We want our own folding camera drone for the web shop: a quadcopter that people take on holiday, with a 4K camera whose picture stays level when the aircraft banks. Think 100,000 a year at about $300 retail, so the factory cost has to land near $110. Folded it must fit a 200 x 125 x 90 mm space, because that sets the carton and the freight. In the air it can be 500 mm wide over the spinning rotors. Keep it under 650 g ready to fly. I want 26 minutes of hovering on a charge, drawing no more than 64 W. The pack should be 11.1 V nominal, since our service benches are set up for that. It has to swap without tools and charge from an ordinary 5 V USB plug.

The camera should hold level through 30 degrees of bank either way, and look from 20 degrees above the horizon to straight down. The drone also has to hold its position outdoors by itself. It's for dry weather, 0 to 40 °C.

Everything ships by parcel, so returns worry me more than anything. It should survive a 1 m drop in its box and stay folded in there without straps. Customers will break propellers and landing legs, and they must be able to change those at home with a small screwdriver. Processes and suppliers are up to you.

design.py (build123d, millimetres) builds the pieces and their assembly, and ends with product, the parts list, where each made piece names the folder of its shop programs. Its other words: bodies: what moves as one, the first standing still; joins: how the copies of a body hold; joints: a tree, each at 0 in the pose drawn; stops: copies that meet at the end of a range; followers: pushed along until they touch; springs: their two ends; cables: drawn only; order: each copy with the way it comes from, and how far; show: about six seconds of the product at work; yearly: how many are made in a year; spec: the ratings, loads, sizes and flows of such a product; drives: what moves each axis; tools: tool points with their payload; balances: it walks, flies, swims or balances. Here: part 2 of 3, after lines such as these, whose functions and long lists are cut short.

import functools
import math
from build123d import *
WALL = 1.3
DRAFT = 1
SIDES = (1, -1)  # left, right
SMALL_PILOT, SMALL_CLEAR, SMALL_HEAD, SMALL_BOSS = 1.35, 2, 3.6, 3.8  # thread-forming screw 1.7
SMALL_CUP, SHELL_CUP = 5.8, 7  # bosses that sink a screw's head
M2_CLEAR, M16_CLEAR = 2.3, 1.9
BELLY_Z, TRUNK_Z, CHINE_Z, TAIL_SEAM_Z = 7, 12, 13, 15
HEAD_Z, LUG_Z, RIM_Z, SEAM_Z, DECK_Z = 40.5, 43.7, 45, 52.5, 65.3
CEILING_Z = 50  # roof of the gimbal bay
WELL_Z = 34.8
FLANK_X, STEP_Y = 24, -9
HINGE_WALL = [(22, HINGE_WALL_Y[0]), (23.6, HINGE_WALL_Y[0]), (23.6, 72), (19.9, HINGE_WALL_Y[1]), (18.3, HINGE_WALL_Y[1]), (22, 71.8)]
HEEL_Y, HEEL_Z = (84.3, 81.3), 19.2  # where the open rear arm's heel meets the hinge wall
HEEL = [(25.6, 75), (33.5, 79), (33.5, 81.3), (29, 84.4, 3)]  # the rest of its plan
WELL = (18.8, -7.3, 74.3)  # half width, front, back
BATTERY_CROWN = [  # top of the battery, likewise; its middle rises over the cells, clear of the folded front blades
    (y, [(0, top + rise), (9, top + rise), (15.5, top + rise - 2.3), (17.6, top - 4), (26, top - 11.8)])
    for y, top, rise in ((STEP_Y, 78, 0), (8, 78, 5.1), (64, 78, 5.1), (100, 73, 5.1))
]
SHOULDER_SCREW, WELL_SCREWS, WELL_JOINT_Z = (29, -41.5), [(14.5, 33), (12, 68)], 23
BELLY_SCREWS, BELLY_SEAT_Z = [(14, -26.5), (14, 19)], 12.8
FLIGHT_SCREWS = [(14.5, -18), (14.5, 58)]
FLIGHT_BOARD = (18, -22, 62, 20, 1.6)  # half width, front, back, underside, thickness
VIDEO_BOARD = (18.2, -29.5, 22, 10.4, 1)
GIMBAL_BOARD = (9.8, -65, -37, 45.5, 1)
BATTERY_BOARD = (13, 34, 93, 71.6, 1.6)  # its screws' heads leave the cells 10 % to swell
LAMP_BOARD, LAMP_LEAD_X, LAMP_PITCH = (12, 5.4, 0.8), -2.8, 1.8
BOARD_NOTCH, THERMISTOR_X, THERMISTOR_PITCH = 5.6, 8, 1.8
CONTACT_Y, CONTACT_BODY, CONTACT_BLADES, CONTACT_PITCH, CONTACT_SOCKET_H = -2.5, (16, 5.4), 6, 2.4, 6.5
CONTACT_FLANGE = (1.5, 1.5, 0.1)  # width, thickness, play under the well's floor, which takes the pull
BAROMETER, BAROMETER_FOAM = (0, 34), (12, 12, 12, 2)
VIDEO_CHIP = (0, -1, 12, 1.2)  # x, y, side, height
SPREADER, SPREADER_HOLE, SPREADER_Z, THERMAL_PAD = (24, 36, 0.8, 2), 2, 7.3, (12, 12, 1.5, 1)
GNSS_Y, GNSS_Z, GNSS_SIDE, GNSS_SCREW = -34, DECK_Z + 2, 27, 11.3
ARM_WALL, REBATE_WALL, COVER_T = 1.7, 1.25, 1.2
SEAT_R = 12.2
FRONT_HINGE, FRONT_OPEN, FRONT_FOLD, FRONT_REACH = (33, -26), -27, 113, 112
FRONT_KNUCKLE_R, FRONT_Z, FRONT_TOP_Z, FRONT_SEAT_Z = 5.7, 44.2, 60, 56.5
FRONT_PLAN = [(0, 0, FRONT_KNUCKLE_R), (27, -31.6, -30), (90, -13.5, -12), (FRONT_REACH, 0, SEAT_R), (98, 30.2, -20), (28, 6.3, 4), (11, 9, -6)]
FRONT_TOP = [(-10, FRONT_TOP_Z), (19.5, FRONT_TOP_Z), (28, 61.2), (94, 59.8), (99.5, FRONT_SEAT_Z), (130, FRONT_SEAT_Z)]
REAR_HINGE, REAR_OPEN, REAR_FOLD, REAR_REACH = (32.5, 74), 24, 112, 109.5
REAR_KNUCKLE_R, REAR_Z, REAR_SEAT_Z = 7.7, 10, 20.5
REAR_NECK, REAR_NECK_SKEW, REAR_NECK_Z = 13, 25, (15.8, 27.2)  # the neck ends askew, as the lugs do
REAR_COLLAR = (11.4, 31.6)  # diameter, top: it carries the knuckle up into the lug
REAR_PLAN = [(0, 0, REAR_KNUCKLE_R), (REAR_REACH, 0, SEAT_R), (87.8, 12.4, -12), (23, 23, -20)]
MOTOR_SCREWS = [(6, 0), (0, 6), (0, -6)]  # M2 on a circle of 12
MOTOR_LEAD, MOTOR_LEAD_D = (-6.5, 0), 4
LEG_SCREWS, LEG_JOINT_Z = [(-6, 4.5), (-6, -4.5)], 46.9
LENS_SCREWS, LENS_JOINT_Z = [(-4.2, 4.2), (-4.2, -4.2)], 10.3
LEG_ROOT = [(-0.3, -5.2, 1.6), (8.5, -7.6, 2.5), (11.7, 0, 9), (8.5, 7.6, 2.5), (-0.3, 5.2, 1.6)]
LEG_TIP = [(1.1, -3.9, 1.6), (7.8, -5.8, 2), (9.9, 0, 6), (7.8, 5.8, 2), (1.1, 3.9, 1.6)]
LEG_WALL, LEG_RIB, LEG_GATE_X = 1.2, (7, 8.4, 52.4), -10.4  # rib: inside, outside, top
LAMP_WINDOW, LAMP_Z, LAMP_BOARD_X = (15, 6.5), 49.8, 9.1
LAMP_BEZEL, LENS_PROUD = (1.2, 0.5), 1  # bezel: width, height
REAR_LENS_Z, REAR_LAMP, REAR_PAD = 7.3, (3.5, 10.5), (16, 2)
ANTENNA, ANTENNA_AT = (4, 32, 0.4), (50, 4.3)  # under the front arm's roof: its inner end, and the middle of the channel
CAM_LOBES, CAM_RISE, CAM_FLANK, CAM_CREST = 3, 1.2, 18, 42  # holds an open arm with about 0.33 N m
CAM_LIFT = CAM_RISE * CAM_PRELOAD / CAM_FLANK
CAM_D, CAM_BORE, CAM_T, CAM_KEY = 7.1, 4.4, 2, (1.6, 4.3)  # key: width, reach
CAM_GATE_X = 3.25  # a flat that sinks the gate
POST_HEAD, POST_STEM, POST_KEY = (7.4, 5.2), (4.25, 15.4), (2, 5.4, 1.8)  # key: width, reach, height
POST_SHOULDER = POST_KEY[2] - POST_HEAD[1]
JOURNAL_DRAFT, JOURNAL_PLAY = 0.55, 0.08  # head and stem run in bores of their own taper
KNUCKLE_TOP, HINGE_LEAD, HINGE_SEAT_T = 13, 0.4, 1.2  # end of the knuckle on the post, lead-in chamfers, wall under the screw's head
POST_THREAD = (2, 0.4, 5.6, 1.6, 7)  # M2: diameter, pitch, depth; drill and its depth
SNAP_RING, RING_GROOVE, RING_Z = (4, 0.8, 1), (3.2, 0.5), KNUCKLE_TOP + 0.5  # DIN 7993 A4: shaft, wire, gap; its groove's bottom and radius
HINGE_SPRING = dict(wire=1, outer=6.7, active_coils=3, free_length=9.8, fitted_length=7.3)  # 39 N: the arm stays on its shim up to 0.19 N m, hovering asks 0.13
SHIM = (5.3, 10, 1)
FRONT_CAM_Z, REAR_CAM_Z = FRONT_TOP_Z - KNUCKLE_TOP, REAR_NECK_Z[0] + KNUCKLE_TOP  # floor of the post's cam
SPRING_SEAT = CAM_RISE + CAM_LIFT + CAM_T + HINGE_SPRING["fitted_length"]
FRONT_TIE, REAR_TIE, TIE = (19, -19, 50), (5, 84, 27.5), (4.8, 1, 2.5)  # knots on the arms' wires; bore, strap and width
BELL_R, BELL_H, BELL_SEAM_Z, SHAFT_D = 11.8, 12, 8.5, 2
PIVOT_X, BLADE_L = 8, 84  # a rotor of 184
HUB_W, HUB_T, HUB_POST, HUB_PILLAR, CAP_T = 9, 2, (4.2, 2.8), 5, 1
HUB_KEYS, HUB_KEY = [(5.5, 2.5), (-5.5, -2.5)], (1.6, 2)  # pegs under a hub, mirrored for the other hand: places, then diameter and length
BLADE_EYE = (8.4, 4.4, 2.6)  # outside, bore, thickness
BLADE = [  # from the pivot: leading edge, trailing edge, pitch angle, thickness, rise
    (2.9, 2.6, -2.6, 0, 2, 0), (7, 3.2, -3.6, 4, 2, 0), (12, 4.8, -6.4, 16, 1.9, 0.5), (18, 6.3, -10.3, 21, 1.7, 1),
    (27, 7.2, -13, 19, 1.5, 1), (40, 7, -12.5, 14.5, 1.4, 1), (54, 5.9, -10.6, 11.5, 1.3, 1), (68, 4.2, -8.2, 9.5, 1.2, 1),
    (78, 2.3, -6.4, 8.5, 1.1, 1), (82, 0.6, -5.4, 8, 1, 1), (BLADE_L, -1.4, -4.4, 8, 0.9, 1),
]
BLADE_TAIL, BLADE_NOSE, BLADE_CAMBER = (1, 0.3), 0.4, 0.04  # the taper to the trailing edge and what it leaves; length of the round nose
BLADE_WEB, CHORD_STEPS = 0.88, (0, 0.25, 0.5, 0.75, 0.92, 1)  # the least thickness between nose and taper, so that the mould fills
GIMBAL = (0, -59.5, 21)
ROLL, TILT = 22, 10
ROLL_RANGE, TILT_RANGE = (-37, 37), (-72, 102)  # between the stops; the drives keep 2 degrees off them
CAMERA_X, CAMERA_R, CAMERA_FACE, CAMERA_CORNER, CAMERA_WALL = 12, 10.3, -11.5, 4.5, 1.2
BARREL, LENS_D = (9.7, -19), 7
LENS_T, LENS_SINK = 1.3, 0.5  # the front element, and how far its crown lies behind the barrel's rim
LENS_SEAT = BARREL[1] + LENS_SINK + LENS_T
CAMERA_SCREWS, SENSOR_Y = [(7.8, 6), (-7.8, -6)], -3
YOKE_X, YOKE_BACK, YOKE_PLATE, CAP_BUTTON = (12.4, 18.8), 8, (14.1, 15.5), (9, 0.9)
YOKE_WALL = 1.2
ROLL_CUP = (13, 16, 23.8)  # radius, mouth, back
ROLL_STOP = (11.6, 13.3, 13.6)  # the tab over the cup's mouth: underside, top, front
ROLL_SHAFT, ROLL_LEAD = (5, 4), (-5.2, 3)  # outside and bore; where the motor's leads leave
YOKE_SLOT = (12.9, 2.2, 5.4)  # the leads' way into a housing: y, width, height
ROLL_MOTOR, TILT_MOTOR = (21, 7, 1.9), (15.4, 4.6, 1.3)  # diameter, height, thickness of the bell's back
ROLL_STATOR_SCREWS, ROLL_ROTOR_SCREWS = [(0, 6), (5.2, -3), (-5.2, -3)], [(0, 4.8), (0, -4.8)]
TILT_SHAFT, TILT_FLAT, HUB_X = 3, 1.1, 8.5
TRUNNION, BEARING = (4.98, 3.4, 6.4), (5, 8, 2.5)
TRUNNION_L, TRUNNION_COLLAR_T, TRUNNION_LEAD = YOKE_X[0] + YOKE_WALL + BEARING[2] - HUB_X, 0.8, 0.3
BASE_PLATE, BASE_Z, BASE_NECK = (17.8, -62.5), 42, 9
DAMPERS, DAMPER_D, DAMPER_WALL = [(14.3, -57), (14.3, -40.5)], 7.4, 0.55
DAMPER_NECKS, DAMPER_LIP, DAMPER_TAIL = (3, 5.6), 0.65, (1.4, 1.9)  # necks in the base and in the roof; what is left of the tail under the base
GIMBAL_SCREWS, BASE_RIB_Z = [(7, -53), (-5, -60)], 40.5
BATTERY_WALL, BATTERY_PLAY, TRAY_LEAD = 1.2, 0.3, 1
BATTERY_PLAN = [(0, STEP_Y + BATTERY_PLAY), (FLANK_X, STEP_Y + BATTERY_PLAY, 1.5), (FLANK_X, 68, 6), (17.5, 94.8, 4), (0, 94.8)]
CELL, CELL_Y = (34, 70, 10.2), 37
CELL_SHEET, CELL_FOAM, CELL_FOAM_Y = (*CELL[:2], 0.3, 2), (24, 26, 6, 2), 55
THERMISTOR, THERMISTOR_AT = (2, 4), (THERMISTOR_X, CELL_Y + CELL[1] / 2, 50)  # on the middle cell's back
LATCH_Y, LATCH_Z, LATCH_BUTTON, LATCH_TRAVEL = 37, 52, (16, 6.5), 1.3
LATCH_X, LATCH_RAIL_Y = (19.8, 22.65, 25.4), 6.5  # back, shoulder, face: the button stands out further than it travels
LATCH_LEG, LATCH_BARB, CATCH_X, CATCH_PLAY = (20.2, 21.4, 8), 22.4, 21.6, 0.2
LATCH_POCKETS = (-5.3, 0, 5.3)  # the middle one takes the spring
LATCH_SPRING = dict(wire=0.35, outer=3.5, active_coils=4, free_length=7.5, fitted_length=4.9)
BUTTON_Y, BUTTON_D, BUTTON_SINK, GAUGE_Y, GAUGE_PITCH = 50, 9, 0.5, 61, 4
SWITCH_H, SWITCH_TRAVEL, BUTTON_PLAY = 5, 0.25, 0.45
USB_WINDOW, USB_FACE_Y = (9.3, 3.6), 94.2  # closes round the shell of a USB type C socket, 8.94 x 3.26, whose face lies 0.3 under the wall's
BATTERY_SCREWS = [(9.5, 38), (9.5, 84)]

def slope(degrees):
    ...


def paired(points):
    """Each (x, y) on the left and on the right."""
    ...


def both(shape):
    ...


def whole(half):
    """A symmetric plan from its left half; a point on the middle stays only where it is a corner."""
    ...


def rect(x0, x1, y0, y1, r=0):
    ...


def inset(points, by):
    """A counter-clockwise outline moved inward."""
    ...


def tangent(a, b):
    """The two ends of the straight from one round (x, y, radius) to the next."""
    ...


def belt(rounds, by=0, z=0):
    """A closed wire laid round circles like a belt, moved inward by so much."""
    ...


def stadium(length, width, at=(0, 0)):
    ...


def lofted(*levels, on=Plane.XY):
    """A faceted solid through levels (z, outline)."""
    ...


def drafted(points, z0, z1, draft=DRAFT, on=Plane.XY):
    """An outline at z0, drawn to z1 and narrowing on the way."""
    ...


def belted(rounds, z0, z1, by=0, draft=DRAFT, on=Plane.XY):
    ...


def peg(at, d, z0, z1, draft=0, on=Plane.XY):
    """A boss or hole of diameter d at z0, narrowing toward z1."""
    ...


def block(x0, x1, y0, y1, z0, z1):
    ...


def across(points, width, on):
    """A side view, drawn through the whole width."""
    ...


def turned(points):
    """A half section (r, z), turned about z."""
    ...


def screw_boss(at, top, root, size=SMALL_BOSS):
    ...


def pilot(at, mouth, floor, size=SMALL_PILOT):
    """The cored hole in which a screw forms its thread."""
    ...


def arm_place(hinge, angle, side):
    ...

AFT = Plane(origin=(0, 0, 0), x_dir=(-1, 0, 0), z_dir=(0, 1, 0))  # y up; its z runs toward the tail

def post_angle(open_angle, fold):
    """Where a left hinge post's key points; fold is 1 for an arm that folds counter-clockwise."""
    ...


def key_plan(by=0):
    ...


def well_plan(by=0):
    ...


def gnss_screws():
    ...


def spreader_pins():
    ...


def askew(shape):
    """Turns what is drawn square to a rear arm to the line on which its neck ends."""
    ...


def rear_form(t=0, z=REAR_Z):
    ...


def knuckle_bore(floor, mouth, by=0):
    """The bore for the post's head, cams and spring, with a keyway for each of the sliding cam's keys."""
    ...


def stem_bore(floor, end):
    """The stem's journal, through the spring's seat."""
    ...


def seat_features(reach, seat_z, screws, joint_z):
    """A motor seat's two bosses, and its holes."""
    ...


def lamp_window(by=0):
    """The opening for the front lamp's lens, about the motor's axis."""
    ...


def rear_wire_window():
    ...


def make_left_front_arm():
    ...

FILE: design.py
def make_right_front_arm():
    with BuildPart() as arm:
        add(make_left_front_arm())
        mirror(about=Plane.XZ, mode=Mode.REPLACE)
    return arm.part


def rear_step():
    """What the lower lug takes from under a rear arm's neck."""
    return askew(across([(-40, 0), (1.6, 0), (0.7, REAR_NECK_Z[0]), (-40, REAR_NECK_Z[0])], 60, Plane.XZ))


def rear_heel():
    """The spur on a rear knuckle that ends the arm's opening on the hinge wall."""
    (x0, y0, _), (x1, y1, _) = inset(HINGE_WALL, (REAR_NECK_Z[0] - BELLY_Z - 0.6) * slope(0.6))[2:4]
    face = [(x0 + (x1 - x0) * (y - y0) / (y1 - y0), y) for y in HEEL_Y]
    return arm_place(REAR_HINGE, REAR_OPEN, 1).inverse() * drafted(face + HEEL, REAR_NECK_Z[0], HEEL_Z, 0.6)


@functools.cache
def make_left_rear_arm():
    bosses, holes = seat_features(REAR_REACH, REAR_SEAT_Z, LENS_SCREWS, LENS_JOINT_Z)
    core = belted([(-0.9, 5.3, 0.65), (0.9, 5.3, 0.65)], REAR_NECK_Z[1] - 3, REAR_NECK_Z[0] - 1, draft=-0.6)
    with BuildPart() as arm:
        add(rear_form())
        add(rear_form(ARM_WALL, REAR_Z - 1) - peg((0, 0), 2 * REAR_KNUCKLE_R - 2.2, REAR_Z - 2, 33, -0.6), mode=Mode.SUBTRACT)
        add(belted(REAR_PLAN, REAR_Z - 1, REAR_Z + COVER_T, REBATE_WALL, 0), mode=Mode.SUBTRACT)
        add(bosses + [rear_heel(), peg((0, 0), REAR_COLLAR[0], REAR_NECK_Z[1], REAR_COLLAR[1], 0.6)])
        add(holes + [rear_step(), rear_wire_window()], mode=Mode.SUBTRACT)
        add([Rot(0, 0, a) * core for a in (30, 150)], mode=Mode.SUBTRACT)
        add(knuckle_bore(REAR_CAM_Z - SPRING_SEAT, REAR_COLLAR[1] + 1) + [stem_bore(REAR_CAM_Z - SPRING_SEAT, REAR_NECK_Z[0] - 1)], mode=Mode.SUBTRACT)
    return arm.part


def make_right_rear_arm():
    with BuildPart() as arm:
        add(make_left_rear_arm())
        mirror(about=Plane.XZ, mode=Mode.REPLACE)
    return arm.part


def channel_cover(plan, z, start, reach, clear):
    """The strip that closes an arm's wire channel, from start to that radius round the motor's axis."""
    strip = belted(plan, z, z + COVER_T, REBATE_WALL + 0.1, 0) & block(start, reach - SEAT_R + 1.6, -20, 20, 0, 62)
    return strip - peg((reach, 0), 2 * clear, 0, 62)


def make_left_front_cover():
    with BuildPart() as cover:
        add(channel_cover(FRONT_PLAN, FRONT_Z, 7.2, FRONT_REACH, SEAT_R - REBATE_WALL))
    return cover.part


def make_right_front_cover():
    with BuildPart() as cover:
        add(make_left_front_cover())
        mirror(about=Plane.XZ, mode=Mode.REPLACE)
    return cover.part


def make_left_rear_cover():
    with BuildPart() as cover:
        add(channel_cover(REAR_PLAN, REAR_Z, 8, REAR_REACH, SEAT_R - REBATE_WALL + 0.6))
        add(askew(block(-20, 1.1, -20, 20, 0, 20)), mode=Mode.SUBTRACT)
        add(belted(REAR_PLAN, REAR_Z + COVER_T, REAR_NECK_Z[0], ARM_WALL + 0.1) & askew(drafted(rect(1.1, 1.1 + COVER_T, -20, 20), REAR_Z + COVER_T, REAR_NECK_Z[0])))
    return cover.part


def make_right_rear_cover():
    with BuildPart() as cover:
        add(make_left_rear_cover())
        mirror(about=Plane.XZ, mode=Mode.REPLACE)
    return cover.part


def leg_form(t=0):
    if t:
        return lofted((1.2 + t / 4, inset(LEG_TIP, t)), (FRONT_Z + COVER_T + 1, inset(LEG_ROOT, t)))
    return lofted((0, inset(LEG_TIP, 1)), (1.2, LEG_TIP), (FRONT_Z, LEG_ROOT))


def make_leg():
    with BuildPart() as leg:
        add(leg_form())
        add(peg((0, 0), 2 * (SEAT_R - REBATE_WALL) - 0.2, FRONT_Z, FRONT_Z + COVER_T))
        add([peg(p, SMALL_CUP, FRONT_Z + 0.5, LEG_JOINT_Z) for p in LEG_SCREWS])
        # two ribs stiffen the flange and bear on the seat's wall; a flat sinks the gate
        rib = drafted(rect(-SEAT_R, SEAT_R, *LEG_RIB[:2]), FRONT_Z + COVER_T, LEG_RIB[2], 0.6) & peg((0, 0), 2 * (SEAT_R - ARM_WALL) - 0.3, FRONT_Z, LEG_RIB[2], DRAFT)
        add([rib, rib.mirror(Plane.XZ)])
        add([leg_form(LEG_WALL), block(-SEAT_R, LEG_GATE_X, -SEAT_R, SEAT_R, 0, LEG_JOINT_Z)], mode=Mode.SUBTRACT)
        with Locations(*[Plane((*p, FRONT_Z), z_dir=(0, 0, -1)) for p in LEG_SCREWS]):
            CounterBoreHole(SMALL_CLEAR / 2, SMALL_HEAD / 2, LEG_JOINT_Z - FRONT_Z - 1.2, depth=3)
    return leg.part


def make_front_lens():
    with BuildPart() as lens:
        add(lamp_window(0.1) & peg((0, 0), 2 * (SEAT_R + LENS_PROUD), 40, 60))
        add(peg((0, 0), 2 * SEAT_R - 2.4, 40, 60), mode=Mode.SUBTRACT)
        add([peg((s * (LAMP_BOARD[0] / 2 - 0.9), LAMP_Z), 1.6, LAMP_BOARD_X, 10.6, on=Plane.YZ) for s in SIDES])
    return lens.part


def make_rear_lens():
    rim, z = SEAT_R - REBATE_WALL - 0.1, REAR_LENS_Z
    with BuildPart() as lens:
        add(turned([(0, z), (rim - 0.2, z, 1.8), (rim + 0.6, REAR_Z), (rim, REAR_Z), (rim, REAR_Z + 1), (rim - 1.1, REAR_Z + 1), (rim - 1.3, z + 1.2, 0.6), (0, z + 1.2)]))
        add([peg(p, SMALL_CUP, z + 0.5, LENS_JOINT_Z) for p in LENS_SCREWS])
        add([peg((REAR_LAMP[0], s * (LAMP_BOARD[0] / 2 - 0.9)), 1.6, z + 0.5, REAR_LAMP[1]) for s in SIDES])
        with Locations(*[Plane((*p, z), z_dir=(0, 0, -1)) for p in LENS_SCREWS]):
            CounterBoreHole(SMALL_CLEAR / 2, SMALL_HEAD / 2, LENS_JOINT_Z - z - 1.3, depth=3)
    return lens.part


def make_rear_pad():
    with BuildPart() as pad:
        with BuildSketch():
            Circle(REAR_PAD[0] / 2)
        extrude(amount=REAR_PAD[1])
    return pad.part


def make_antenna():
    width, length, thick = ANTENNA
    with BuildPart() as strip:
        add(block(0, thick, -width / 2, width / 2, 0, length))
    return strip.part


# ================================================================ hinges
def lobes(bore, outside, first):
    """A face cam's lobes, standing on z = 0, the first centred at that angle."""
    wedge = lambda half: [(r * math.cos(a), r * math.sin(a)) for r, a in ((1.5, -half), (5.5, -half), (5.5, half), (1.5, half))]
    lobe = lofted((0, wedge(math.radians(CAM_CREST / 2 + CAM_FLANK))), (CAM_RISE, wedge(math.radians(CAM_CREST / 2))))
    lobe = (lobe & peg((0, 0), outside, -1, 2)) - peg((0, 0), bore, -1, 2)
    return [Rot(0, 0, first + k * 360 / CAM_LOBES) * lobe for k in range(CAM_LOBES)]


def ring_groove():
    bottom, radius = RING_GROOVE
    return Solid.make_torus(bottom / 2 + radius, radius, Plane.XY.offset(RING_Z))


def hinge_post_casting():
    (head_d, head_l), (stem_d, stem_l), lead = POST_HEAD, POST_STEM, HINGE_LEAD
    with BuildPart() as post:
        add([peg((0, 0), head_d, POST_SHOULDER, end, JOURNAL_DRAFT) for end in (0, -head_l)])
        add(drafted(key_plan(), POST_SHOULDER, -head_l, 0.6))
        add(peg((0, 0), stem_d, 0, stem_l, JOURNAL_DRAFT))
        chamfer(edges().group_by(Axis.Z)[0] + edges().group_by(Axis.Z)[-1], lead - 0.1)
        add(lobes(stem_d - 0.5, CAM_D, 0))
        add([peg((0, 0), 3.4, -head_l, -1.5, 2.5), ring_groove()], mode=Mode.SUBTRACT)
    return post.part


def make_hinge_post():
    d, _, depth, drill, drilled = POST_THREAD
    with BuildPart() as post:
        add(hinge_post_casting())
        add([peg((0, 0), d, POST_STEM[1], POST_STEM[1] - depth), peg((0, 0), drill, POST_STEM[1], POST_STEM[1] - drilled)], mode=Mode.SUBTRACT)
    return post.part


def make_snap_ring():
    shaft, wire, gap = SNAP_RING
    opening = math.degrees(2 * math.asin(gap / shaft))
    with BuildPart() as clip:
        Torus(shaft / 2, wire / 2, major_angle=360 - opening, rotation=(0, 0, opening / 2))
    return clip.part


def make_hinge_cam():
    width, reach = CAM_KEY
    with BuildPart() as cam:
        with BuildSketch():
            Circle(CAM_D / 2)
            with PolarLocations(reach - 1, CAM_LOBES, start_angle=180):
                Rectangle(2, width - 0.05)
            Circle(CAM_BORE / 2, mode=Mode.SUBTRACT)
        extrude(amount=CAM_T)
        add([lobe.mirror(Plane.XY) for lobe in lobes(CAM_BORE, CAM_D, 180)])
        add(block(CAM_GATE_X, CAM_D, -CAM_D, CAM_D, -CAM_T, CAM_T), mode=Mode.SUBTRACT)
    return cam.part


def coil(spring):
    """The room that a fitted coil spring takes"""
    with BuildPart() as tube:
        with BuildSketch():
            Circle(spring["outer"] / 2)
            Circle(spring["outer"] / 2 - spring["wire"], mode=Mode.SUBTRACT)
        extrude(amount=spring["fitted_length"])
    return tube.part


def make_hinge_spring():
    return coil(HINGE_SPRING)


def ring(bore, outside, height):
    with BuildPart() as part:
        with BuildSketch():
            Circle(outside / 2)
            Circle(bore / 2, mode=Mode.SUBTRACT)
        extrude(amount=height)
    return part.part


def make_hinge_shim():
    return ring(*SHIM)


# ================================================================ rotors
def wound_stator(bore, outside, z0, z1, slots, overhang):
    """A laminated star with a coil on each tooth."""
    hub, tip = bore / 2 + 0.8, outside / 2
    with BuildPart() as stator:
        with BuildSketch(Plane.XY.offset(z0)):
            Circle(tip)
            Circle(tip - 0.6, mode=Mode.SUBTRACT)
            with PolarLocations(tip, slots, start_angle=180 / slots):
                Rectangle(2, 0.9, mode=Mode.SUBTRACT)
            Circle(hub)
            with PolarLocations((hub + tip) / 2 - 0.3, slots):
                Rectangle(tip - hub + 0.2, 1)
            Circle(bore / 2, mode=Mode.SUBTRACT)
        extrude(amount=z1 - z0)
        width = 1.85 * (hub + 0.6) * slope(180 / slots)
        winding = drafted(rect(-width / 2, width / 2, z0 - overhang, z1 + overhang, 0.5), hub + 0.6, tip - 0.9, 0, on=Plane.YZ)
        add([Rot(0, 0, k * 360 / slots) * winding for k in range(slots)])
    return stator.part


def make_motor_base():
    with BuildPart() as base:
        add(turned([(2.5, 0), (BELL_R - 1.3, 0), (BELL_R - 1.3, 1.2), (3.5, 1.2), (3.5, 9), (2.5, 9), (2.5, 6.5), (2, 6.5), (2, 3.3), (2.5, 3.3)]))
        add([peg(p, 3.8, 0, 2.9) for p in MOTOR_SCREWS])
        add([peg(p, 2, 0, 2.9) for p in MOTOR_SCREWS] + [peg(MOTOR_LEAD, MOTOR_LEAD_D - 0.2, 0, 2)], mode=Mode.SUBTRACT)
    return base.part


def make_motor_stator():
    return wound_stator(7, 18, 3.7, 8.7, 12, 0.6)


def make_motor_bearing():
    return ring(SHAFT_D + 0.04, 5, 2.5)


@functools.cache
def make_ccw_bell():
    r, h = BELL_R, BELL_H
    with BuildPart() as bell:
        add(turned([(0, 0.1), (2, 0.1), (2, 0.7), (SHAFT_D / 2, 0.7), (SHAFT_D / 2, 9.1), (1.6, 9.1), (1.6, 9.7), (r - 1, 9.7), (r - 1, 0.8), (r, 0.8), (r, h - 1.2),
                    (r - 1, h), (SHAFT_D / 2, h), (SHAFT_D / 2, h + 2.5), (0, h + 2.5)]))
        add(turned([(r - 0.25, BELL_SEAM_Z), (r + 0.25, BELL_SEAM_Z - 0.5), (r + 0.25, BELL_SEAM_Z + 0.5)]), mode=Mode.SUBTRACT)
        with Locations((0, 0, h - 2.3)):
            with PolarLocations(r - 0.6, 8, start_angle=22.5):
                Box(2, 5.8, 1, mode=Mode.SUBTRACT)
        with BuildSketch(Plane.XY.offset(h)):
            with GridLocations(7, 12, 2, 2):
                Circle(2.3)
        extrude(amount=-2.4, mode=Mode.SUBTRACT)
        add([peg((s * PIVOT_X, 0), 2, h, 9.6) for s in SIDES] + [peg(p, HUB_KEY[0] + 0.3, h, 9.6) for p in HUB_KEYS], mode=Mode.SUBTRACT)
    return bell.part


def make_cw_bell():
    with BuildPart() as bell:
        add(make_ccw_bell())
        mirror(about=Plane.XZ, mode=Mode.REPLACE)
    return bell.part


def make_motor_magnets():
    with BuildPart() as magnets:
        add(Pos(0, 0, 3.4) * ring(18.5, 2 * BELL_R - 2, 5.6))
        with Locations((0, 0, 6)):
            with PolarLocations(9.6, 14):
                Box(1.8, 0.8, 8, mode=Mode.SUBTRACT)
    return magnets.part


@functools.cache
def make_ccw_hub():
    top = HUB_T + HUB_POST[1]
    with BuildPart() as hub:
        with BuildSketch():
            SlotCenterToCenter(2 * PIVOT_X, HUB_W)
        extrude(amount=HUB_T)
        add([peg((s * PIVOT_X, 0), HUB_POST[0], HUB_T, top) for s in SIDES] + [peg((0, 0), HUB_PILLAR, HUB_T, top)])
        add([peg(p, HUB_KEY[0], 0, -HUB_KEY[1], 0.6) for p in HUB_KEYS])
        add([peg((s * PIVOT_X, 0), M2_CLEAR - 0.1, 0, top) for s in SIDES] + [peg((0, 0), SHAFT_D + 0.1, 0, top)], mode=Mode.SUBTRACT)
    return hub.part


def make_cw_hub():
    with BuildPart() as mirrored:
        add(make_ccw_hub())
        mirror(about=Plane.XZ, mode=Mode.REPLACE)
    return mirrored.part


def make_hub_cap():
    with BuildPart() as cap:
        with BuildSketch():
            SlotCenterToCenter(2 * PIVOT_X, HUB_W - 0.6)
            with GridLocations(2 * PIVOT_X, 1, 2, 1):
                Circle(M2_CLEAR / 2, mode=Mode.SUBTRACT)
        extrude(amount=CAP_T)
    return cap.part


def camber_line(row, swell=0):
    """Points across a blade from its trailing to its leading edge: the mean line, or with swell 1 and -1 its back and its face."""
    x, lead, trail, pitch, thick, rise = row
    start, end = trail + min(BLADE_TAIL[0], (lead - trail) / 4), lead - BLADE_NOSE
    web = [(start + f * (end - start), BLADE_WEB + (thick - BLADE_WEB) * math.sin(math.pi * (0.06 + 0.88 * f) ** 1.4)) for f in CHORD_STEPS]
    camber = lambda y: bool(pitch) * 4 * BLADE_CAMBER * (y - trail) * (lead - y) / (lead - trail)
    return [Vector(x, y, rise + y * slope(pitch) + camber(y) + swell * body / 2) for y, body in [(trail, BLADE_TAIL[1]), *web, (lead, 0)]]


@functools.cache
def make_ccw_blade():
    outside, bore, thick = BLADE_EYE
    with BuildPart() as blade:
        sections = []
        for row in BLADE:
            back, face = camber_line(row, 1), camber_line(row, -1)
            skins = [Edge.make_spline(side[1:-1], parameters=CHORD_STEPS) for side in (back, face)]
            nose, tail = Edge.make_spline([*back[-2:], face[-2]], parameters=[0, 0.5, 1]), Wire.make_polygon([face[1], face[0], back[0], back[1]], close=False)
            sections.append(Wire([skins[0], nose, skins[1], *tail.edges()]))
        add(Solid.make_loft(sections))
        Cylinder(outside / 2, thick)
        Hole(bore / 2)
    return blade.part


def make_cw_blade():
    with BuildPart() as blade:
        add(make_ccw_blade())
        mirror(about=Plane.XZ, mode=Mode.REPLACE)
    return blade.part


# ================================================================ gimbal, about the crossing of its axes
def roll_stop():
    """The tab that the yoke's back meets flat at either end of its roll."""
    low, high, front = ROLL_STOP
    angle, edge = math.radians(ROLL_RANGE[1]), yoke_edge(front)
    flank = [((z * math.cos(angle) - edge) / math.sin(angle), z) for z in (low, high)]
    return drafted(flank + [(-x, z) for x, z in flank[::-1]], front, ROLL_CUP[1] + 1, 0, AFT)


def make_gimbal_base():
    (radius, mouth, back), (_, y, z) = ROLL_CUP, GIMBAL
    top, board_z = BASE_Z + WALL, GIMBAL_BOARD[3]
    with BuildPart() as base:
        add(peg((0, z), 2 * radius, y + back, y + mouth, DRAFT, AFT))
        add(drafted(rect(-BASE_NECK, BASE_NECK, z, BASE_Z + 0.5), y + back, y + mouth + 0.5, on=AFT))
        add(lofted((y + back, rect(-BASE_PLATE[0], BASE_PLATE[0], BASE_Z - 0.25, top)), (BASE_PLATE[1], rect(-BASE_PLATE[0] + 0.4, BASE_PLATE[0] - 0.4, BASE_Z + 0.05, top)), on=AFT))
        add(peg((0, z), 2 * (radius - WALL - 0.1), y + back - WALL, y + mouth - 1, -DRAFT, AFT), mode=Mode.SUBTRACT)
        add(drafted(rect(-BASE_NECK + WALL + 0.2, BASE_NECK - WALL - 0.2, z + radius + 0.2, BASE_Z - 0.4), y + back - WALL, y + mouth - 1, -0.6, on=AFT), mode=Mode.SUBTRACT)
        add([peg((a, z + b), M16_CLEAR, y + back - 2, y + back + 1, on=AFT) for a, b in ROLL_STATOR_SCREWS] + [peg((a, z + b), d, y + back - 2, y + back + 1, on=AFT) for (a, b), d in (((0, 0), 5), (ROLL_LEAD, 3))], mode=Mode.SUBTRACT)
        add(Pos(GIMBAL) * roll_stop())
        add([peg(p, SMALL_BOSS, top - 0.5, board_z) for p in GIMBAL_SCREWS])
        add([drafted(rect(-a - 1.8, -a + 1.8, BASE_RIB_Z - 0.2, BASE_Z + 0.6), y + back - 0.6, b - 1.9, 0.55, AFT) for a, b in GIMBAL_SCREWS])
        add([peg(p, SMALL_PILOT, board_z, BASE_RIB_Z - 0.5) for p in GIMBAL_SCREWS] + [peg(p, DAMPER_NECKS[0], top + 1, BASE_Z - 1) for p in paired(DAMPERS)], mode=Mode.SUBTRACT)
    return base.part


def damper_hollow():
    """The room in a damper, open to the top."""
    height, r, mouth, t = CEILING_Z - BASE_Z - WALL, DAMPER_D / 2 - DAMPER_WALL, DAMPER_NECKS[1] / 2 - DAMPER_WALL - 0.05, DAMPER_WALL
    return [(0, 1.2 + t), (r, 1.2 + t, 0.4), (r, height - 1.6, 1), (mouth, height - 0.5, 0.6), (mouth, height + WALL + 1)]


def make_damper():
    """A thin bell whose flat floor is its spring. It stands on the base at z = 0; both necks are a little shorter than their plates."""
    height, r, (low, high), (tail_d, tail_l) = CEILING_Z - BASE_Z - WALL, DAMPER_D / 2, (d / 2 for d in DAMPER_NECKS), DAMPER_TAIL
    neck, lip = WALL - 0.05, DAMPER_LIP
    stud = [(0, -neck - tail_l), (tail_d / 2, -neck - tail_l), (tail_d / 2, -neck - 1.4), (low + lip, -neck - 0.5), (low + lip, -neck), (low, -neck), (low, 0), (low + lip, 0), (low + lip, 0.5), (low - 0.1, 0.7), (low - 0.1, 1.2)]
    bell = [(r, 1.2, 0.9), (r, height - 1.4, 1.5), (high + 0.4, height - 0.6), (high + 0.4, height), (high, height), (high, height + neck), (high + lip, height + neck), (high + lip, height + neck + 0.5), (high, height + WALL + 1)]
    with BuildPart() as damper:
        add(turned(stud + bell + damper_hollow()[::-1]))
    return damper.part


def pancake_stator(size, slots, bore):
    """A gimbal motor's base, bearing tube and wound stator; it mounts on z = 0."""
    d, h, back = size
    with BuildPart() as stator:
        add(turned([(bore / 2, 0), (d / 2 - 1, 0), (d / 2 - 1, 0.8), (bore / 2 + 1, 0.8), (bore / 2 + 1, h - back - 0.1), (bore / 2, h - back - 0.1)]))
        add(wound_stator(bore + 1.6, d - 3.6, h / 2 - 0.8, h - back - 0.5, slots, 0.3))
    return stator.part


def pancake_rotor(size, shaft, hole, start):
    """Its bell with the magnets, and the shaft from start to the bell."""
    d, h, back = size
    return turned([(hole / 2, start), (shaft / 2, start), (shaft / 2, h - back), (d / 2 - 1.6, h - back), (d / 2 - 1.6, 1), (d / 2, 1), (d / 2, h - 0.3), (d / 2 - 0.3, h), (hole / 2, h)])


def make_roll_stator():
    with BuildPart() as stator:
        add(pancake_stator(ROLL_MOTOR, 9, ROLL_SHAFT[0] + 0.04))
        add([peg(p, 3.2, 0, 2) for p in ROLL_STATOR_SCREWS])
        add([peg(p, 1.6, 0, 2) for p in ROLL_STATOR_SCREWS], mode=Mode.SUBTRACT)
    return stator.part


def make_roll_rotor():
    with BuildPart() as rotor:
        add(pancake_rotor(ROLL_MOTOR, *ROLL_SHAFT, 0.1))
        add([peg(p, 1.6, ROLL_MOTOR[1], ROLL_MOTOR[1] - ROLL_MOTOR[2]) for p in ROLL_ROTOR_SCREWS], mode=Mode.SUBTRACT)
    return rotor.part


def make_tilt_stator():
    with BuildPart() as stator:
        add(pancake_stator(TILT_MOTOR, 9, TILT_SHAFT + 0.04))
        add(Pos(0, 0, -YOKE_WALL) * ring(TILT_SHAFT + 0.04, 6, YOKE_WALL))
    return stator.part


def make_tilt_rotor():
    seat = YOKE_X[0] + YOKE_WALL
    with BuildPart() as rotor:
        add(pancake_rotor(TILT_MOTOR, TILT_SHAFT, 0, HUB_X - seat))
        add(block(-2, 2, TILT_FLAT, 2, HUB_X - seat, CAMERA_X - seat + 0.2), mode=Mode.SUBTRACT)
    return rotor.part


def yoke_side(by=0):
    """Side view of a yoke housing: a round about the tilt axis that runs back to the plate."""
    return [(x, y, r - by) for x, y, r in ((0, 0, CAMERA_R), (YOKE_PLATE[1] - 2, 2 - YOKE_BACK, 2), (YOKE_PLATE[1] - 2, YOKE_BACK - 2, 2))]


def yoke_room(by=YOKE_WALL):
    """The hollow in the left housing."""
    return belted(yoke_side(), YOKE_X[0] + YOKE_WALL, YOKE_X[1] + 1, by + 0.1, -0.6, Plane.YZ)


def yoke_edge(y):
    """How high the yoke's sloping top lies there."""
    p, q = tangent(*yoke_side()[:2])
    return -p.Y - (q.Y - p.Y) * (y - p.X) / (q.X - p.X)


def tilt_stop(angle):
    """The line (y, z) of the camera's top or bottom at that end of its tilt, from outside the yoke to the inside of its wall."""
    turn, out = math.radians(abs(angle)), -math.copysign(1, angle)
    y = lambda z: (CAMERA_R - 0.15 - z * math.cos(turn)) / math.sin(turn)
    return [(y(z), out * z) for z in (12, yoke_edge(y(YOKE_BACK)) - YOKE_WALL)]


def yoke_fork():
    """The gap between the housings, where the camera tilts; the walls left above and below it are the tilt's stops."""
    face, (up, down) = YOKE_PLATE[0], map(tilt_stop, TILT_RANGE)
    side = [(-12, -12), *down, (face, YOKE_WALL - YOKE_BACK + 0.3), (face, YOKE_BACK - YOKE_WALL - 0.3), *up[::-1], (-12, 12)]
    return drafted(rect(0.1 - YOKE_X[0], YOKE_X[0] - 0.1, -12, 12), face, -12, -0.55, AFT) & across(side, 40, Plane.YZ)


def yoke_holes():
    """The ways through the housings' inner walls: motor seat, bearing seat, two slots for the leads."""
    x, (y, width, height) = YOKE_X[0], YOKE_SLOT
    slot = belted([(y, s * (height - width) / 2, width / 2) for s in (-1, 1)], x - 0.5, x + 2, draft=0, on=Plane.YZ)
    return [peg((0, 0), 6.1, 0.5 - x, -x - 2, on=Plane.YZ), peg((0, 0), BEARING[1] - 1.2, x - 0.5, x + 2, on=Plane.YZ), peg((0, 0), BEARING[1] + 0.1, x + YOKE_WALL, x + 5, on=Plane.YZ), *both(slot)]

def make_yoke():
    (inner, outer), (face, back) = YOKE_X, YOKE_PLATE
    with BuildPart() as yoke:
        add(belted(yoke_side(), -outer, outer, draft=0, on=Plane.YZ))
        add(yoke_fork(), mode=Mode.SUBTRACT)
        add(both(yoke_room()), mode=Mode.SUBTRACT)
        add(peg((0, 0), BEARING[1] + 2.4, inner + 0.6, inner + YOKE_WALL + BEARING[2], on=Plane.YZ))
        add(yoke_holes(), mode=Mode.SUBTRACT)
        add([peg(p, M16_CLEAR, face - 1, back + 1, on=AFT) for p in ROLL_ROTOR_SCREWS] + [peg((0, 0), ROLL_SHAFT[1] + 0.5, face - 1, back + 1, on=AFT)], mode=Mode.SUBTRACT)
    return yoke.part


def make_yoke_cap():
    """Its joint face lies on z = 0."""
    with BuildPart() as cap:
        add(Solid.make_loft([belt(yoke_side(), by, z) for by, z in ((0, 0), (0.05, 0.5), (0.7, YOKE_WALL))], ruled=True))
        add(peg((0, 0), CAP_BUTTON[0], YOKE_WALL, YOKE_WALL + CAP_BUTTON[1], 15))
        add(peg((0, 0), CAP_BUTTON[0] - 2.6, 0, CAP_BUTTON[1], 15), mode=Mode.SUBTRACT)
        add(belted(yoke_side(), 0, -0.8, YOKE_WALL + 0.1, 0) - peg((0, 0), 2 * CAMERA_R - 2 * YOKE_WALL - 2, 1, -1) - block(6, 20, -20, 20, -2, 1))
    return cap.part


def camera_plan(by=0):
    return inset(rect(-CAMERA_X, CAMERA_X, -CAMERA_R, CAMERA_R, CAMERA_CORNER), by)


def camera_hubs(end):
    """The blocks inside a camera half that hold the shaft and the trunnion."""
    return both(drafted(rect(HUB_X, CAMERA_X - 0.6, -3.7, 3.7), 0, end, -0.6, AFT))


def camera_bores():
    shaft = peg((0, 0), TILT_SHAFT + 0.04, -HUB_X + 1, -CAMERA_X - 1, on=Plane.YZ) - block(-20, 0, TILT_FLAT + 0.02, 3, -3, 3)
    return [shaft, peg((0, 0), TRUNNION[0] + 0.04, HUB_X - 1, CAMERA_X + 1, on=Plane.YZ)]


def camera_front_room(t):
    return lofted((1, camera_plan(t)), (CAMERA_FACE + t + 0.5, camera_plan(t + 0.2)), (CAMERA_FACE + t, camera_plan(t + 0.6)), on=AFT)


def make_camera_front():
    face = CAMERA_FACE
    with BuildPart() as front:
        add(lofted((0, camera_plan()), (face + 0.9, camera_plan(0.2)), (face, camera_plan(0.9)), on=AFT))
        add(camera_front_room(CAMERA_WALL), mode=Mode.SUBTRACT)
        add(drafted(camera_plan(1.6), face + 0.25, face - 1, 0, AFT), mode=Mode.SUBTRACT)
        add(peg((0, 0), BARREL[0], face + 0.6, BARREL[1], DRAFT, AFT))
        add(camera_hubs(face + 0.6) + [peg(p, SMALL_BOSS - 0.3, 0, face + 0.6, -0.5, AFT) for p in CAMERA_SCREWS])
        add(peg((0, 0), LENS_D + 0.1, BARREL[1], face + 2, -0.55, AFT), mode=Mode.SUBTRACT)
        add(camera_bores() + [peg(p, SMALL_PILOT, 0, -8, on=AFT) for p in CAMERA_SCREWS], mode=Mode.SUBTRACT)
    return front.part


def camera_back_form(t=0):
    return drafted(camera_plan(t), -bool(t), CAMERA_R + 1, on=AFT) & peg((0, 0), 2 * (CAMERA_R + 0.5 - t), -15, 15, on=Plane.YZ)


def make_camera_back():
    seat, (x, z), r = 2.5, CAMERA_SCREWS[0], SMALL_CUP / 2 - 0.2
    corner = drafted(rect(x - r, CAMERA_X + 4, z - r - 0.6, CAMERA_R + 4, r), 0, CAMERA_R + 1, -0.6, AFT)
    with BuildPart() as back:
        add(camera_back_form())
        add(camera_back_form(CAMERA_WALL), mode=Mode.SUBTRACT)
        add([b & camera_back_form(0.5) for b in camera_hubs(CAMERA_R) + [corner, Rot(0, 180, 0) * corner]])
        add(camera_bores() + [peg(p, SMALL_CLEAR, -1, seat + 1, on=AFT) for p in CAMERA_SCREWS], mode=Mode.SUBTRACT)
        add([peg(p, SMALL_HEAD - 0.1, seat, CAMERA_R + 1, -0.6, AFT) for p in CAMERA_SCREWS], mode=Mode.SUBTRACT)
    return back.part


def make_camera_module():
    """Sensor board, lens holder and barrel."""
    with BuildPart() as module:
        with BuildSketch(AFT.offset(SENSOR_Y)):
            Rectangle(15.6, 15.6)
            chamfer(vertices(), 5)
        extrude(amount=0.8)
        add(drafted(rect(-4.5, 4.5, -4.5, 4.5, 1), SENSOR_Y, CAMERA_FACE + CAMERA_WALL + 3, 0, AFT))
        add(peg((0, 0), LENS_D + 1.4, SENSOR_Y - 1, CAMERA_FACE + CAMERA_WALL, on=AFT))
        add(peg((0, 0), LENS_D, SENSOR_Y - 1, LENS_SEAT, on=AFT))
        add(block(-3, 3, SENSOR_Y + 0.8, SENSOR_Y + 1.8, -1.2, 1.2))
    return module.part


def make_camera_lens():
    """The front element, on z = 0."""
    with BuildPart() as lens:
        with BuildSketch(Plane.XZ):
            with BuildLine():
                Polyline((0, LENS_T), (0, 0), (LENS_D / 2, 0), (LENS_D / 2, 0.6))
                TangentArc((0, LENS_T), (LENS_D / 2, 0.6), tangent=(1, 0))
            make_face()
        revolve(axis=Axis.Z)
    return lens.part


def make_trunnion():
    """A hollow pin; its collar bears on z = 0."""
    (d, bore, collar), lead = TRUNNION, TRUNNION_LEAD
    with BuildPart() as pin:
        add(turned([(bore / 2, -TRUNNION_L), (d / 2 - lead, -TRUNNION_L), (d / 2, lead - TRUNNION_L), (d / 2, 0), (collar / 2, 0), (collar / 2, TRUNNION_COLLAR_T), (bore / 2, TRUNNION_COLLAR_T)]))
    return pin.part


def make_bearing_inner():
    return ring(BEARING[0], 6.46, BEARING[2])


def make_bearing_outer():
    return ring(6.5, BEARING[1], BEARING[2])


# ================================================================ battery
TRAY_Z = WELL_Z + 0.2
CELL_Z = TRAY_Z + BATTERY_WALL
FLANGE_Z = RIM_Z + BATTERY_WALL
SEAT_X = WELL[0] - BATTERY_PLAY  # the wall behind each latch


def contact_plan():
    return rect(-CONTACT_BODY[0] / 2, CONTACT_BODY[0] / 2, CONTACT_Y - CONTACT_BODY[1] / 2, CONTACT_Y + CONTACT_BODY[1] / 2)


def make_battery_tray():
    t, half = BATTERY_WALL, LATCH_BUTTON[0] / 2
    plan = whole(BATTERY_PLAN)
    with BuildPart() as tray:
        add(drafted(well_plan(BATTERY_PLAY), RIM_Z, TRAY_Z + TRAY_LEAD))
        add(drafted(well_plan(BATTERY_PLAY + (RIM_Z - TRAY_Z - TRAY_LEAD) * slope(DRAFT)), TRAY_Z + TRAY_LEAD, TRAY_Z, 42))
        add(drafted(plan, RIM_Z, FLANGE_Z, 0.7))
        add(drafted(inset(plan, t + 0.15), FLANGE_Z, FLANGE_Z + 1, 0) - drafted(inset(plan, 2 * t), FLANGE_Z, FLANGE_Z + 2, 0) - block(-30, 30, LATCH_Y - half - 3, LATCH_Y + half + 3, 0, 60))
        add(drafted(well_plan(BATTERY_PLAY + t - 0.02), FLANGE_Z + 2, CELL_Z, 0.7), mode=Mode.SUBTRACT)
        # behind each latch a wall for its spring, and two rails that guide it
        add(both(lofted((FLANGE_Z, rect(SEAT_X - t, SEAT_X, LATCH_Y - 6, LATCH_Y + 6)), (LATCH_Z + 3.5, rect(SEAT_X - t + 0.1, SEAT_X - 0.1, LATCH_Y - 5.8, LATCH_Y + 5.8)))))
        add([rail for s in SIDES for rail in both(drafted(rect(SEAT_X - 0.2, 22.6, LATCH_Y + s * LATCH_RAIL_Y - 0.6, LATCH_Y + s * LATCH_RAIL_Y + 0.6), FLANGE_Z, LATCH_Z - LATCH_BUTTON[1] / 2 - 1.1))])
        add(both(drafted(rect(FLANK_X - t, FLANK_X - 0.05, LATCH_Y - half - 0.4, LATCH_Y + half + 0.4), FLANGE_Z, LATCH_Z - LATCH_BUTTON[1] / 2 - 0.2)))
        add(both(block(SEAT_X + 0.1, LATCH_BARB + 0.3, LATCH_Y - LATCH_LEG[2] / 2 - 0.2, LATCH_Y + LATCH_LEG[2] / 2 + 0.2, RIM_Z - 1, FLANGE_Z + 1)), mode=Mode.SUBTRACT)
        # the socket's window, and the collar in which it is glued
        add(drafted(inset(contact_plan(), -t - 0.1), CELL_Z, CELL_Z + CONTACT_SOCKET_H, 0.6))
        add(drafted(inset(contact_plan(), -0.06), CELL_Z, CELL_Z + CONTACT_SOCKET_H, -0.6), mode=Mode.SUBTRACT)
        add(drafted(inset(contact_plan(), 0.6), TRAY_Z - 1, CELL_Z + 1, 0), mode=Mode.SUBTRACT)
    return tray.part


def battery_crown(t=0):
    """All that lies under the top of the battery, or under its inside."""
    return lofted(*[(y, inset([(26, 30), *top[::-1], *[(-x, z) for x, z in top[1:]], (-26, 30)], t)) for y, top in BATTERY_CROWN], on=AFT)


def battery_form(t=0):
    return drafted(inset(whole(BATTERY_PLAN), t), FLANGE_Z - bool(t), 90, 0.7) & battery_crown(t)


def latch_window():
    """The notch in the cover's left wall; a tab of the tray closes it under the button."""
    half, top = LATCH_BUTTON[0] / 2 + 0.15, LATCH_Z + LATCH_BUTTON[1] / 2 + 0.15
    return Pos(24, 0) * across([(LATCH_Y - half - 0.6, RIM_Z), (LATCH_Y + half + 0.6, RIM_Z), (LATCH_Y + half, top, 1.5), (LATCH_Y - half, top, 1.5)], 4, Plane.YZ)


def usb_window():
    (width, height), z = USB_WINDOW, sum(BATTERY_BOARD[3:]) + 1.65
    return drafted(rect(-width / 2, width / 2, z - height / 2, z + height / 2, 1.4), 92.5, 150, -0.6, AFT)


def gauge_lamps():
    return [((k - 1.5) * GAUGE_PITCH, GAUGE_Y) for k in range(4)]


ROOF_Z = BATTERY_CROWN[1][1][0][1]
ROOF_INSIDE_Z = ROOF_Z - BATTERY_WALL


def make_battery_cover():
    board_top = sum(BATTERY_BOARD[3:])
    with BuildPart() as cover:
        add(battery_form())
        add(battery_form(BATTERY_WALL), mode=Mode.SUBTRACT)
        add([screw_boss(p, board_top, 90) & battery_crown(0.6) for p in paired(BATTERY_SCREWS)])
        add([pilot(p, board_top, board_top + 5.6) for p in paired(BATTERY_SCREWS)], mode=Mode.SUBTRACT)
        # two ribs over each latch keep it from tipping
        guides = [drafted(rect(SEAT_X + 0.3, FLANK_X, y - 0.5, y + 0.5), LATCH_Z + LATCH_BUTTON[1] / 2 + 1.1, 80, -0.55) for y in (LATCH_Y - LATCH_RAIL_Y, LATCH_Y + LATCH_RAIL_Y)]
        add([rib for guide in guides for rib in both(guide & battery_form(0.6))])
        add([*both(latch_window()), usb_window()], mode=Mode.SUBTRACT)
        with Locations((0, BUTTON_Y, ROOF_Z)):
            Hole(BUTTON_D / 2 + 0.15, 2)
        with Locations(*[(*p, ROOF_Z) for p in gauge_lamps()]):
            Hole(1.05, 2)
    return cover.part


def make_battery_latch():
    """The left latch, about its own middle in y."""
    (back, shoulder, face), (width, height), (leg_in, leg_out, leg_w) = LATCH_X, LATCH_BUTTON, LATCH_LEG
    button = rect(-width / 2, width / 2, LATCH_Z - height / 2, LATCH_Z + height / 2, 1.5)
    catch = LUG_Z - CATCH_PLAY
    with BuildPart() as latch:
        add(drafted(inset(button, -1), back, shoulder, 0, Plane.YZ))
        add(drafted(button, shoulder, face - 0.3, 0, Plane.YZ))
        add([block(face - 0.4, face, y - 0.5, y + 0.5, LATCH_Z - 2.2, LATCH_Z + 2.2) for y in (-5, -2.5, 0, 2.5, 5)])
        add(across([(leg_in, catch - 2.6), (leg_in + 0.8, catch - 2.6), (LATCH_BARB, catch - 0.4), (LATCH_BARB, catch), (leg_out, catch), (leg_out, LATCH_Z), (leg_in, LATCH_Z)], leg_w, Plane.XZ))
        add([peg((y, LATCH_Z), 3.9, SEAT_X + LATCH_SPRING["fitted_length"] - 0.05 - bool(y) * 0.3, back - 1, -0.6, Plane.YZ) for y in LATCH_POCKETS], mode=Mode.SUBTRACT)
    return latch.part


def make_latch_spring():
    return coil(LATCH_SPRING)


def make_power_button():
    stem, z = sum(BATTERY_BOARD[3:]) + SWITCH_H, ROOF_INSIDE_Z - BUTTON_PLAY
    r, top = BUTTON_D / 2, ROOF_Z - BUTTON_SINK
    with BuildPart() as button:
        add(turned([(0, stem), (1.3, stem), (1.4, top - 1.3), (r - 1.2, top - 1.3), (r - 1.15, z - 1), (r + 1, z - 1), (r + 1, z), (r, z), (r, top, 0.4), (0, top)]))
    return button.part


def make_light_guide():
    foot = sum(BATTERY_BOARD[3:]) + 1.5
    with BuildPart() as guide:
        add(belted(stadium(3 * GAUGE_PITCH + 4, 4, (0, GAUGE_Y)), ROOF_INSIDE_Z - 1.2, ROOF_INSIDE_Z, draft=0))
        add([peg(p, 1.8, ROOF_INSIDE_Z, ROOF_Z) for p in gauge_lamps()] + [peg(p, 2.2, ROOF_INSIDE_Z - 1.2, foot, DRAFT) for p in gauge_lamps()])
    return guide.part


def make_cell():
    """A pouch cell with its two tabs folded at the front."""
    width, length, thick = CELL
    with BuildPart() as cell:
        add(drafted(rect(-width / 2, width / 2, 0, thick, 1.5), -length / 2, length / 2, 0, AFT))
        add([block(s * 12 - 2.5, s * 12 + 2.5, -length / 2 - 1.2, -length / 2, thick / 2 - 0.3, thick / 2 + 0.3) for s in SIDES])
    return cell.part


def sheet(width, length, thick, r=2):
    with BuildPart() as pad:
        with BuildSketch():
            RectangleRounded(width, length, r)
        extrude(amount=thick)
    return pad.part


def make_cell_sheet():
    """Insulates the top cell from the board's screws and joints."""
    return sheet(*CELL_SHEET)


def make_cell_foam():
    """Its free thickness; the board squeezes it by a quarter."""
    return sheet(*CELL_FOAM)


def make_thermistor():
    """It lies against z = 0."""
    d, length = THERMISTOR
    with BuildPart() as bead:
        add(drafted(rect(-d / 2, d / 2, -length / 2, length / 2, 0.8), 0, d, 0))
    return bead.part


def contact_blades(width, length, z0, z1):
    return [block(x - width / 2, x + width / 2, CONTACT_Y - length / 2, CONTACT_Y + length / 2, z0, z1) for x in ((k - (CONTACT_BLADES - 1) / 2) * CONTACT_PITCH for k in range(CONTACT_BLADES))]


def make_contact_block():
    width, thick, play = CONTACT_FLANGE
    top = WELL_Z - WALL - play
    with BuildPart() as plug:
        add(drafted(contact_plan(), sum(FLIGHT_BOARD[3:]), WELL_Z, 0))
        add(drafted(inset(contact_plan(), -width), top - thick, top, 0))
        add(contact_blades(0.6, 3, WELL_Z, WELL_Z + 5.5))
    return plug.part


def make_contact_socket():
    with BuildPart() as socket:
        add(drafted(contact_plan(), CELL_Z, CELL_Z + CONTACT_SOCKET_H, 0))
        add(contact_blades(0.64, 3.8, CELL_Z, WELL_Z + 6), mode=Mode.SUBTRACT)
    return socket.part


def make_switch_body():
    with BuildPart() as body:
        add(block(-3, 3, -3, 3, 0, 3.5))
        add([block(x - 0.8, x + 0.8, y - 0.35, y + 0.35, 0, 0.3) for x in (-3.7, 3.7) for y in (-2.25, 2.25)])
        add(peg((0, 0), 3.7, 2.2, 3.5), mode=Mode.SUBTRACT)
    return body.part


def make_switch_plunger():
    with BuildPart() as plunger:
        add(peg((0, 0), 3.5, 2.7, SWITCH_H))
    return plunger.part


# ================================================================ boards and what sits on them
def bare_board(size, screws, notches=()):
    """A board in the body's plan, with its underside on z = 0."""
    half, front, back, _, thick = size
    with BuildPart() as board:
        with BuildSketch():
            with Locations((0, (front + back) / 2)):
                RectangleRounded(2 * half, back - front, 1.5)
            with Locations(*screws):
                Circle(SMALL_CLEAR / 2, mode=Mode.SUBTRACT)
            for x, y in notches:
                with Locations((x + math.copysign(3, x), y)):
                    SlotCenterToCenter(6, BOARD_NOTCH, mode=Mode.SUBTRACT)
        extrude(amount=thick)
    return board.part


def make_flight_board():
    return bare_board(FLIGHT_BOARD, paired(FLIGHT_SCREWS), paired(WELL_SCREWS[:1]))


def make_video_board():
    return bare_board(VIDEO_BOARD, paired(BELLY_SCREWS))


def make_gimbal_board():
    return bare_board(GIMBAL_BOARD, GIMBAL_SCREWS)


def make_battery_board():
    return bare_board(BATTERY_BOARD, paired(BATTERY_SCREWS))


def make_lamp_board():
    return sheet(*LAMP_BOARD, 1.5)


def make_video_chip():
    side, height = VIDEO_CHIP[2:]
    return sheet(side, side, height, 0.3)


def make_thermal_pad():
    return sheet(*THERMAL_PAD)


def make_heat_spreader():
    width, length, thick, radius = SPREADER
    with BuildPart() as plate:
        with BuildSketch():
            RectangleRounded(width, length, radius)
            with Locations(*[(x, y - VIDEO_CHIP[1]) for x, y in spreader_pins()]):
                Circle(SPREADER_HOLE / 2, mode=Mode.SUBTRACT)
        extrude(amount=thick)
    return plate.part


def make_barometer_foam():
    """Open-celled; it keeps draughts off the pressure sensor."""
    return sheet(*BAROMETER_FOAM)


def make_gnss_board():
    """Receiver and compass under a shield."""
    with BuildPart() as board:
        with BuildSketch():
            RectangleRounded(GNSS_SIDE, GNSS_SIDE, 2)
            with Locations(*[(x, y - GNSS_Y) for x, y in gnss_screws()]):
                Circle(SMALL_CLEAR / 2, mode=Mode.SUBTRACT)
        extrude(amount=0.8)
        add(block(-8, 8, -8, 8, -1.8, 0))
        add(block(-3.5, 3.5, 9.7, 13.3, 0.8, 3.6))
    return board.part


def make_gnss_patch():
    with BuildPart() as patch:
        add(drafted(rect(-9, 9, -9, 9, 2), 0, 4, 0))
        add(drafted(rect(-6.5, 6.5, -6.5, 6.5), 4, 4.1, 0))
        add(peg((0, 1.2), 2, 4, 4.6))
    return patch.part


def pan_screw(d, length, head, height, point):
    """A cross-recessed pan head screw; the head bears on z = 0."""
    with BuildPart() as screw:
        add(turned([(0, -length), (d / 2 - point[0], -length), (d / 2, point[1] - length), (d / 2, 0), (head / 2, 0), (head / 2, height, 0.45 * height), (0, height)]))
        with BuildSketch(Plane.XY.offset(height)):
            Rectangle(0.55 * head, 0.14 * head)
            Rectangle(0.14 * head, 0.55 * head)
        extrude(amount=-0.55 * height, mode=Mode.SUBTRACT)
    return screw.part


def make_cable_tie():
    """Drawn tight and cut off, about its middle; the head lies toward +x."""
    bore, strap, width = TIE
    with BuildPart() as tie:
        Cylinder(bore / 2 + strap, width)
        with Locations((bore / 2 + 2.2, 0, 0)):
            Box(3.8, 4.6, 4.4)
        Hole(bore / 2)
    return tie.part


def make_small_screw():
    return pan_screw(1.7, 6, 3.2, 1.4, (0.7, 1.36))


def make_shell_screw():
    return pan_screw(2.2, 6.5, 4.2, 1.8, (0.9, 1.76))


def make_motor_screw():
    return pan_screw(2, 4, 4, 1.6, (0.25, 0.25))


def make_hinge_screw():
    return pan_screw(2, 6, 4, 1.6, (0.25, 0.25))


def make_blade_screw():
    return pan_screw(2, 8, 4, 1.6, (0.25, 0.25))


def make_gimbal_screw():
    return pan_screw(1.6, 3, 3.2, 1.3, (0.2, 0.2))


# ================================================================ places
CORNERS = ("left front", "right front", "left rear", "right rear")
SPIN = (-1, 1, 1, -1)  # 1: counter-clockwise from above
ARMS = [arm_place(hinge, angle, s) for hinge, angle in ((FRONT_HINGE, FRONT_OPEN), (REAR_HINGE, REAR_OPEN)) for s in SIDES]
SEATS = [arm * Pos(reach, 0) for arm, reach in zip(ARMS, (FRONT_REACH, FRONT_REACH, REAR_REACH, REAR_REACH))]
MOTORS = [seat * Pos(0, 0, z) for seat, z in zip(SEATS, (FRONT_SEAT_Z, FRONT_SEAT_Z, REAR_SEAT_Z, REAR_SEAT_Z))]
ROTORS = [Pos(motor.position) for motor in MOTORS]
HUBS = [rotor * Pos(0, 0, BELL_H) for rotor in ROTORS]
BLADES = [[hub * Rot(0, 0, a) * Pos(PIVOT_X, 0, HUB_T + HUB_POST[1] / 2) for a in (0, 180)] for hub in HUBS]
OVER = Rot(180, 0, 0)
POSTS = [*[arm_place(FRONT_HINGE, post_angle(FRONT_OPEN, 1), s) * Pos(0, 0, FRONT_CAM_Z) for s in SIDES],
         *[arm_place(REAR_HINGE, post_angle(REAR_OPEN, -1), s) * Pos(0, 0, REAR_CAM_Z) * OVER for s in SIDES]]
CAMS = [*[arm * Pos(0, 0, FRONT_CAM_Z + CAM_RISE + CAM_LIFT) for arm in ARMS[:2]], *[arm * Pos(0, 0, REAR_CAM_Z - CAM_RISE - CAM_LIFT) * OVER for arm in ARMS[2:]]]
FRONT_LAMPS = [seat * Location(Plane((LAMP_BOARD_X - LAMP_BOARD[2], 0, LAMP_Z), x_dir=(0, 1, 0), z_dir=(1, 0, 0))) for seat in SEATS[:2]]
REAR_LAMPS = [seat * Pos(REAR_LAMP[0], 0, REAR_LAMP[1] + LAMP_BOARD[2]) * Rot(0, 0, 90) * OVER for seat in SEATS[2:]]
ROOF_LEAN = math.degrees(math.atan((FRONT_TOP[2][1] - FRONT_TOP[3][1]) / (FRONT_TOP[3][0] - FRONT_TOP[2][0])))
ANTENNA_TOP = FRONT_TOP[2][1] - (ANTENNA_AT[0] - FRONT_TOP[2][0]) * slope(ROOF_LEAN)  # the arm's top over the antenna's inner end
ANTENNAS = [arm * Pos(ANTENNA_AT[0], s * ANTENNA_AT[1], ANTENNA_TOP) * Rot(0, 90 + ROOF_LEAN, 0) * Pos(WALL, 0, 0) for arm, s in zip(ARMS, SIDES)]
YOKE = Pos(GIMBAL) * Rot(0, -ROLL, 0)
CAMERA = YOKE * Rot(TILT, 0, 0)
FORWARD, BACKWARD, LEFTWARD, RIGHTWARD = (Location(Plane((0, 0, 0), x_dir=x, z_dir=z)) for x, z in (((1, 0, 0), (0, -1, 0)), ((-1, 0, 0), (0, 1, 0)), ((0, 1, 0), (1, 0, 0)), ((0, 1, 0), (-1, 0, 0))))
ROLL_SEAT = Pos(0, ROLL_CUP[2] - WALL, 0) * FORWARD
TILT_SEAT = Pos(-YOKE_X[0] - YOKE_WALL, 0, 0) * RIGHTWARD * Rot(0, 0, -90)
BEARING_SEAT = Pos(YOKE_X[0] + YOKE_WALL, 0, 0) * LEFTWARD
LATCHES = [Pos(0, LATCH_Y) * Rot(0, 0, a) for a in (0, 180)]
SWITCH = Pos(0, BUTTON_Y, sum(BATTERY_BOARD[3:]))
TIES = [Location(Plane((s * x, y, z), x_dir=head, z_dir=run)) for (x, y, z), head, run in ((FRONT_TIE, (0, -1, 0), (1, 0, 0)), (REAR_TIE, (0, 1, 0), (0, 0, 1))) for s in SIDES]
CHIP_Z = VIDEO_BOARD[3] - VIDEO_CHIP[3]


def raised(points, z, turn=Pos()):
    return [Pos(*p, z) * turn for p in points]
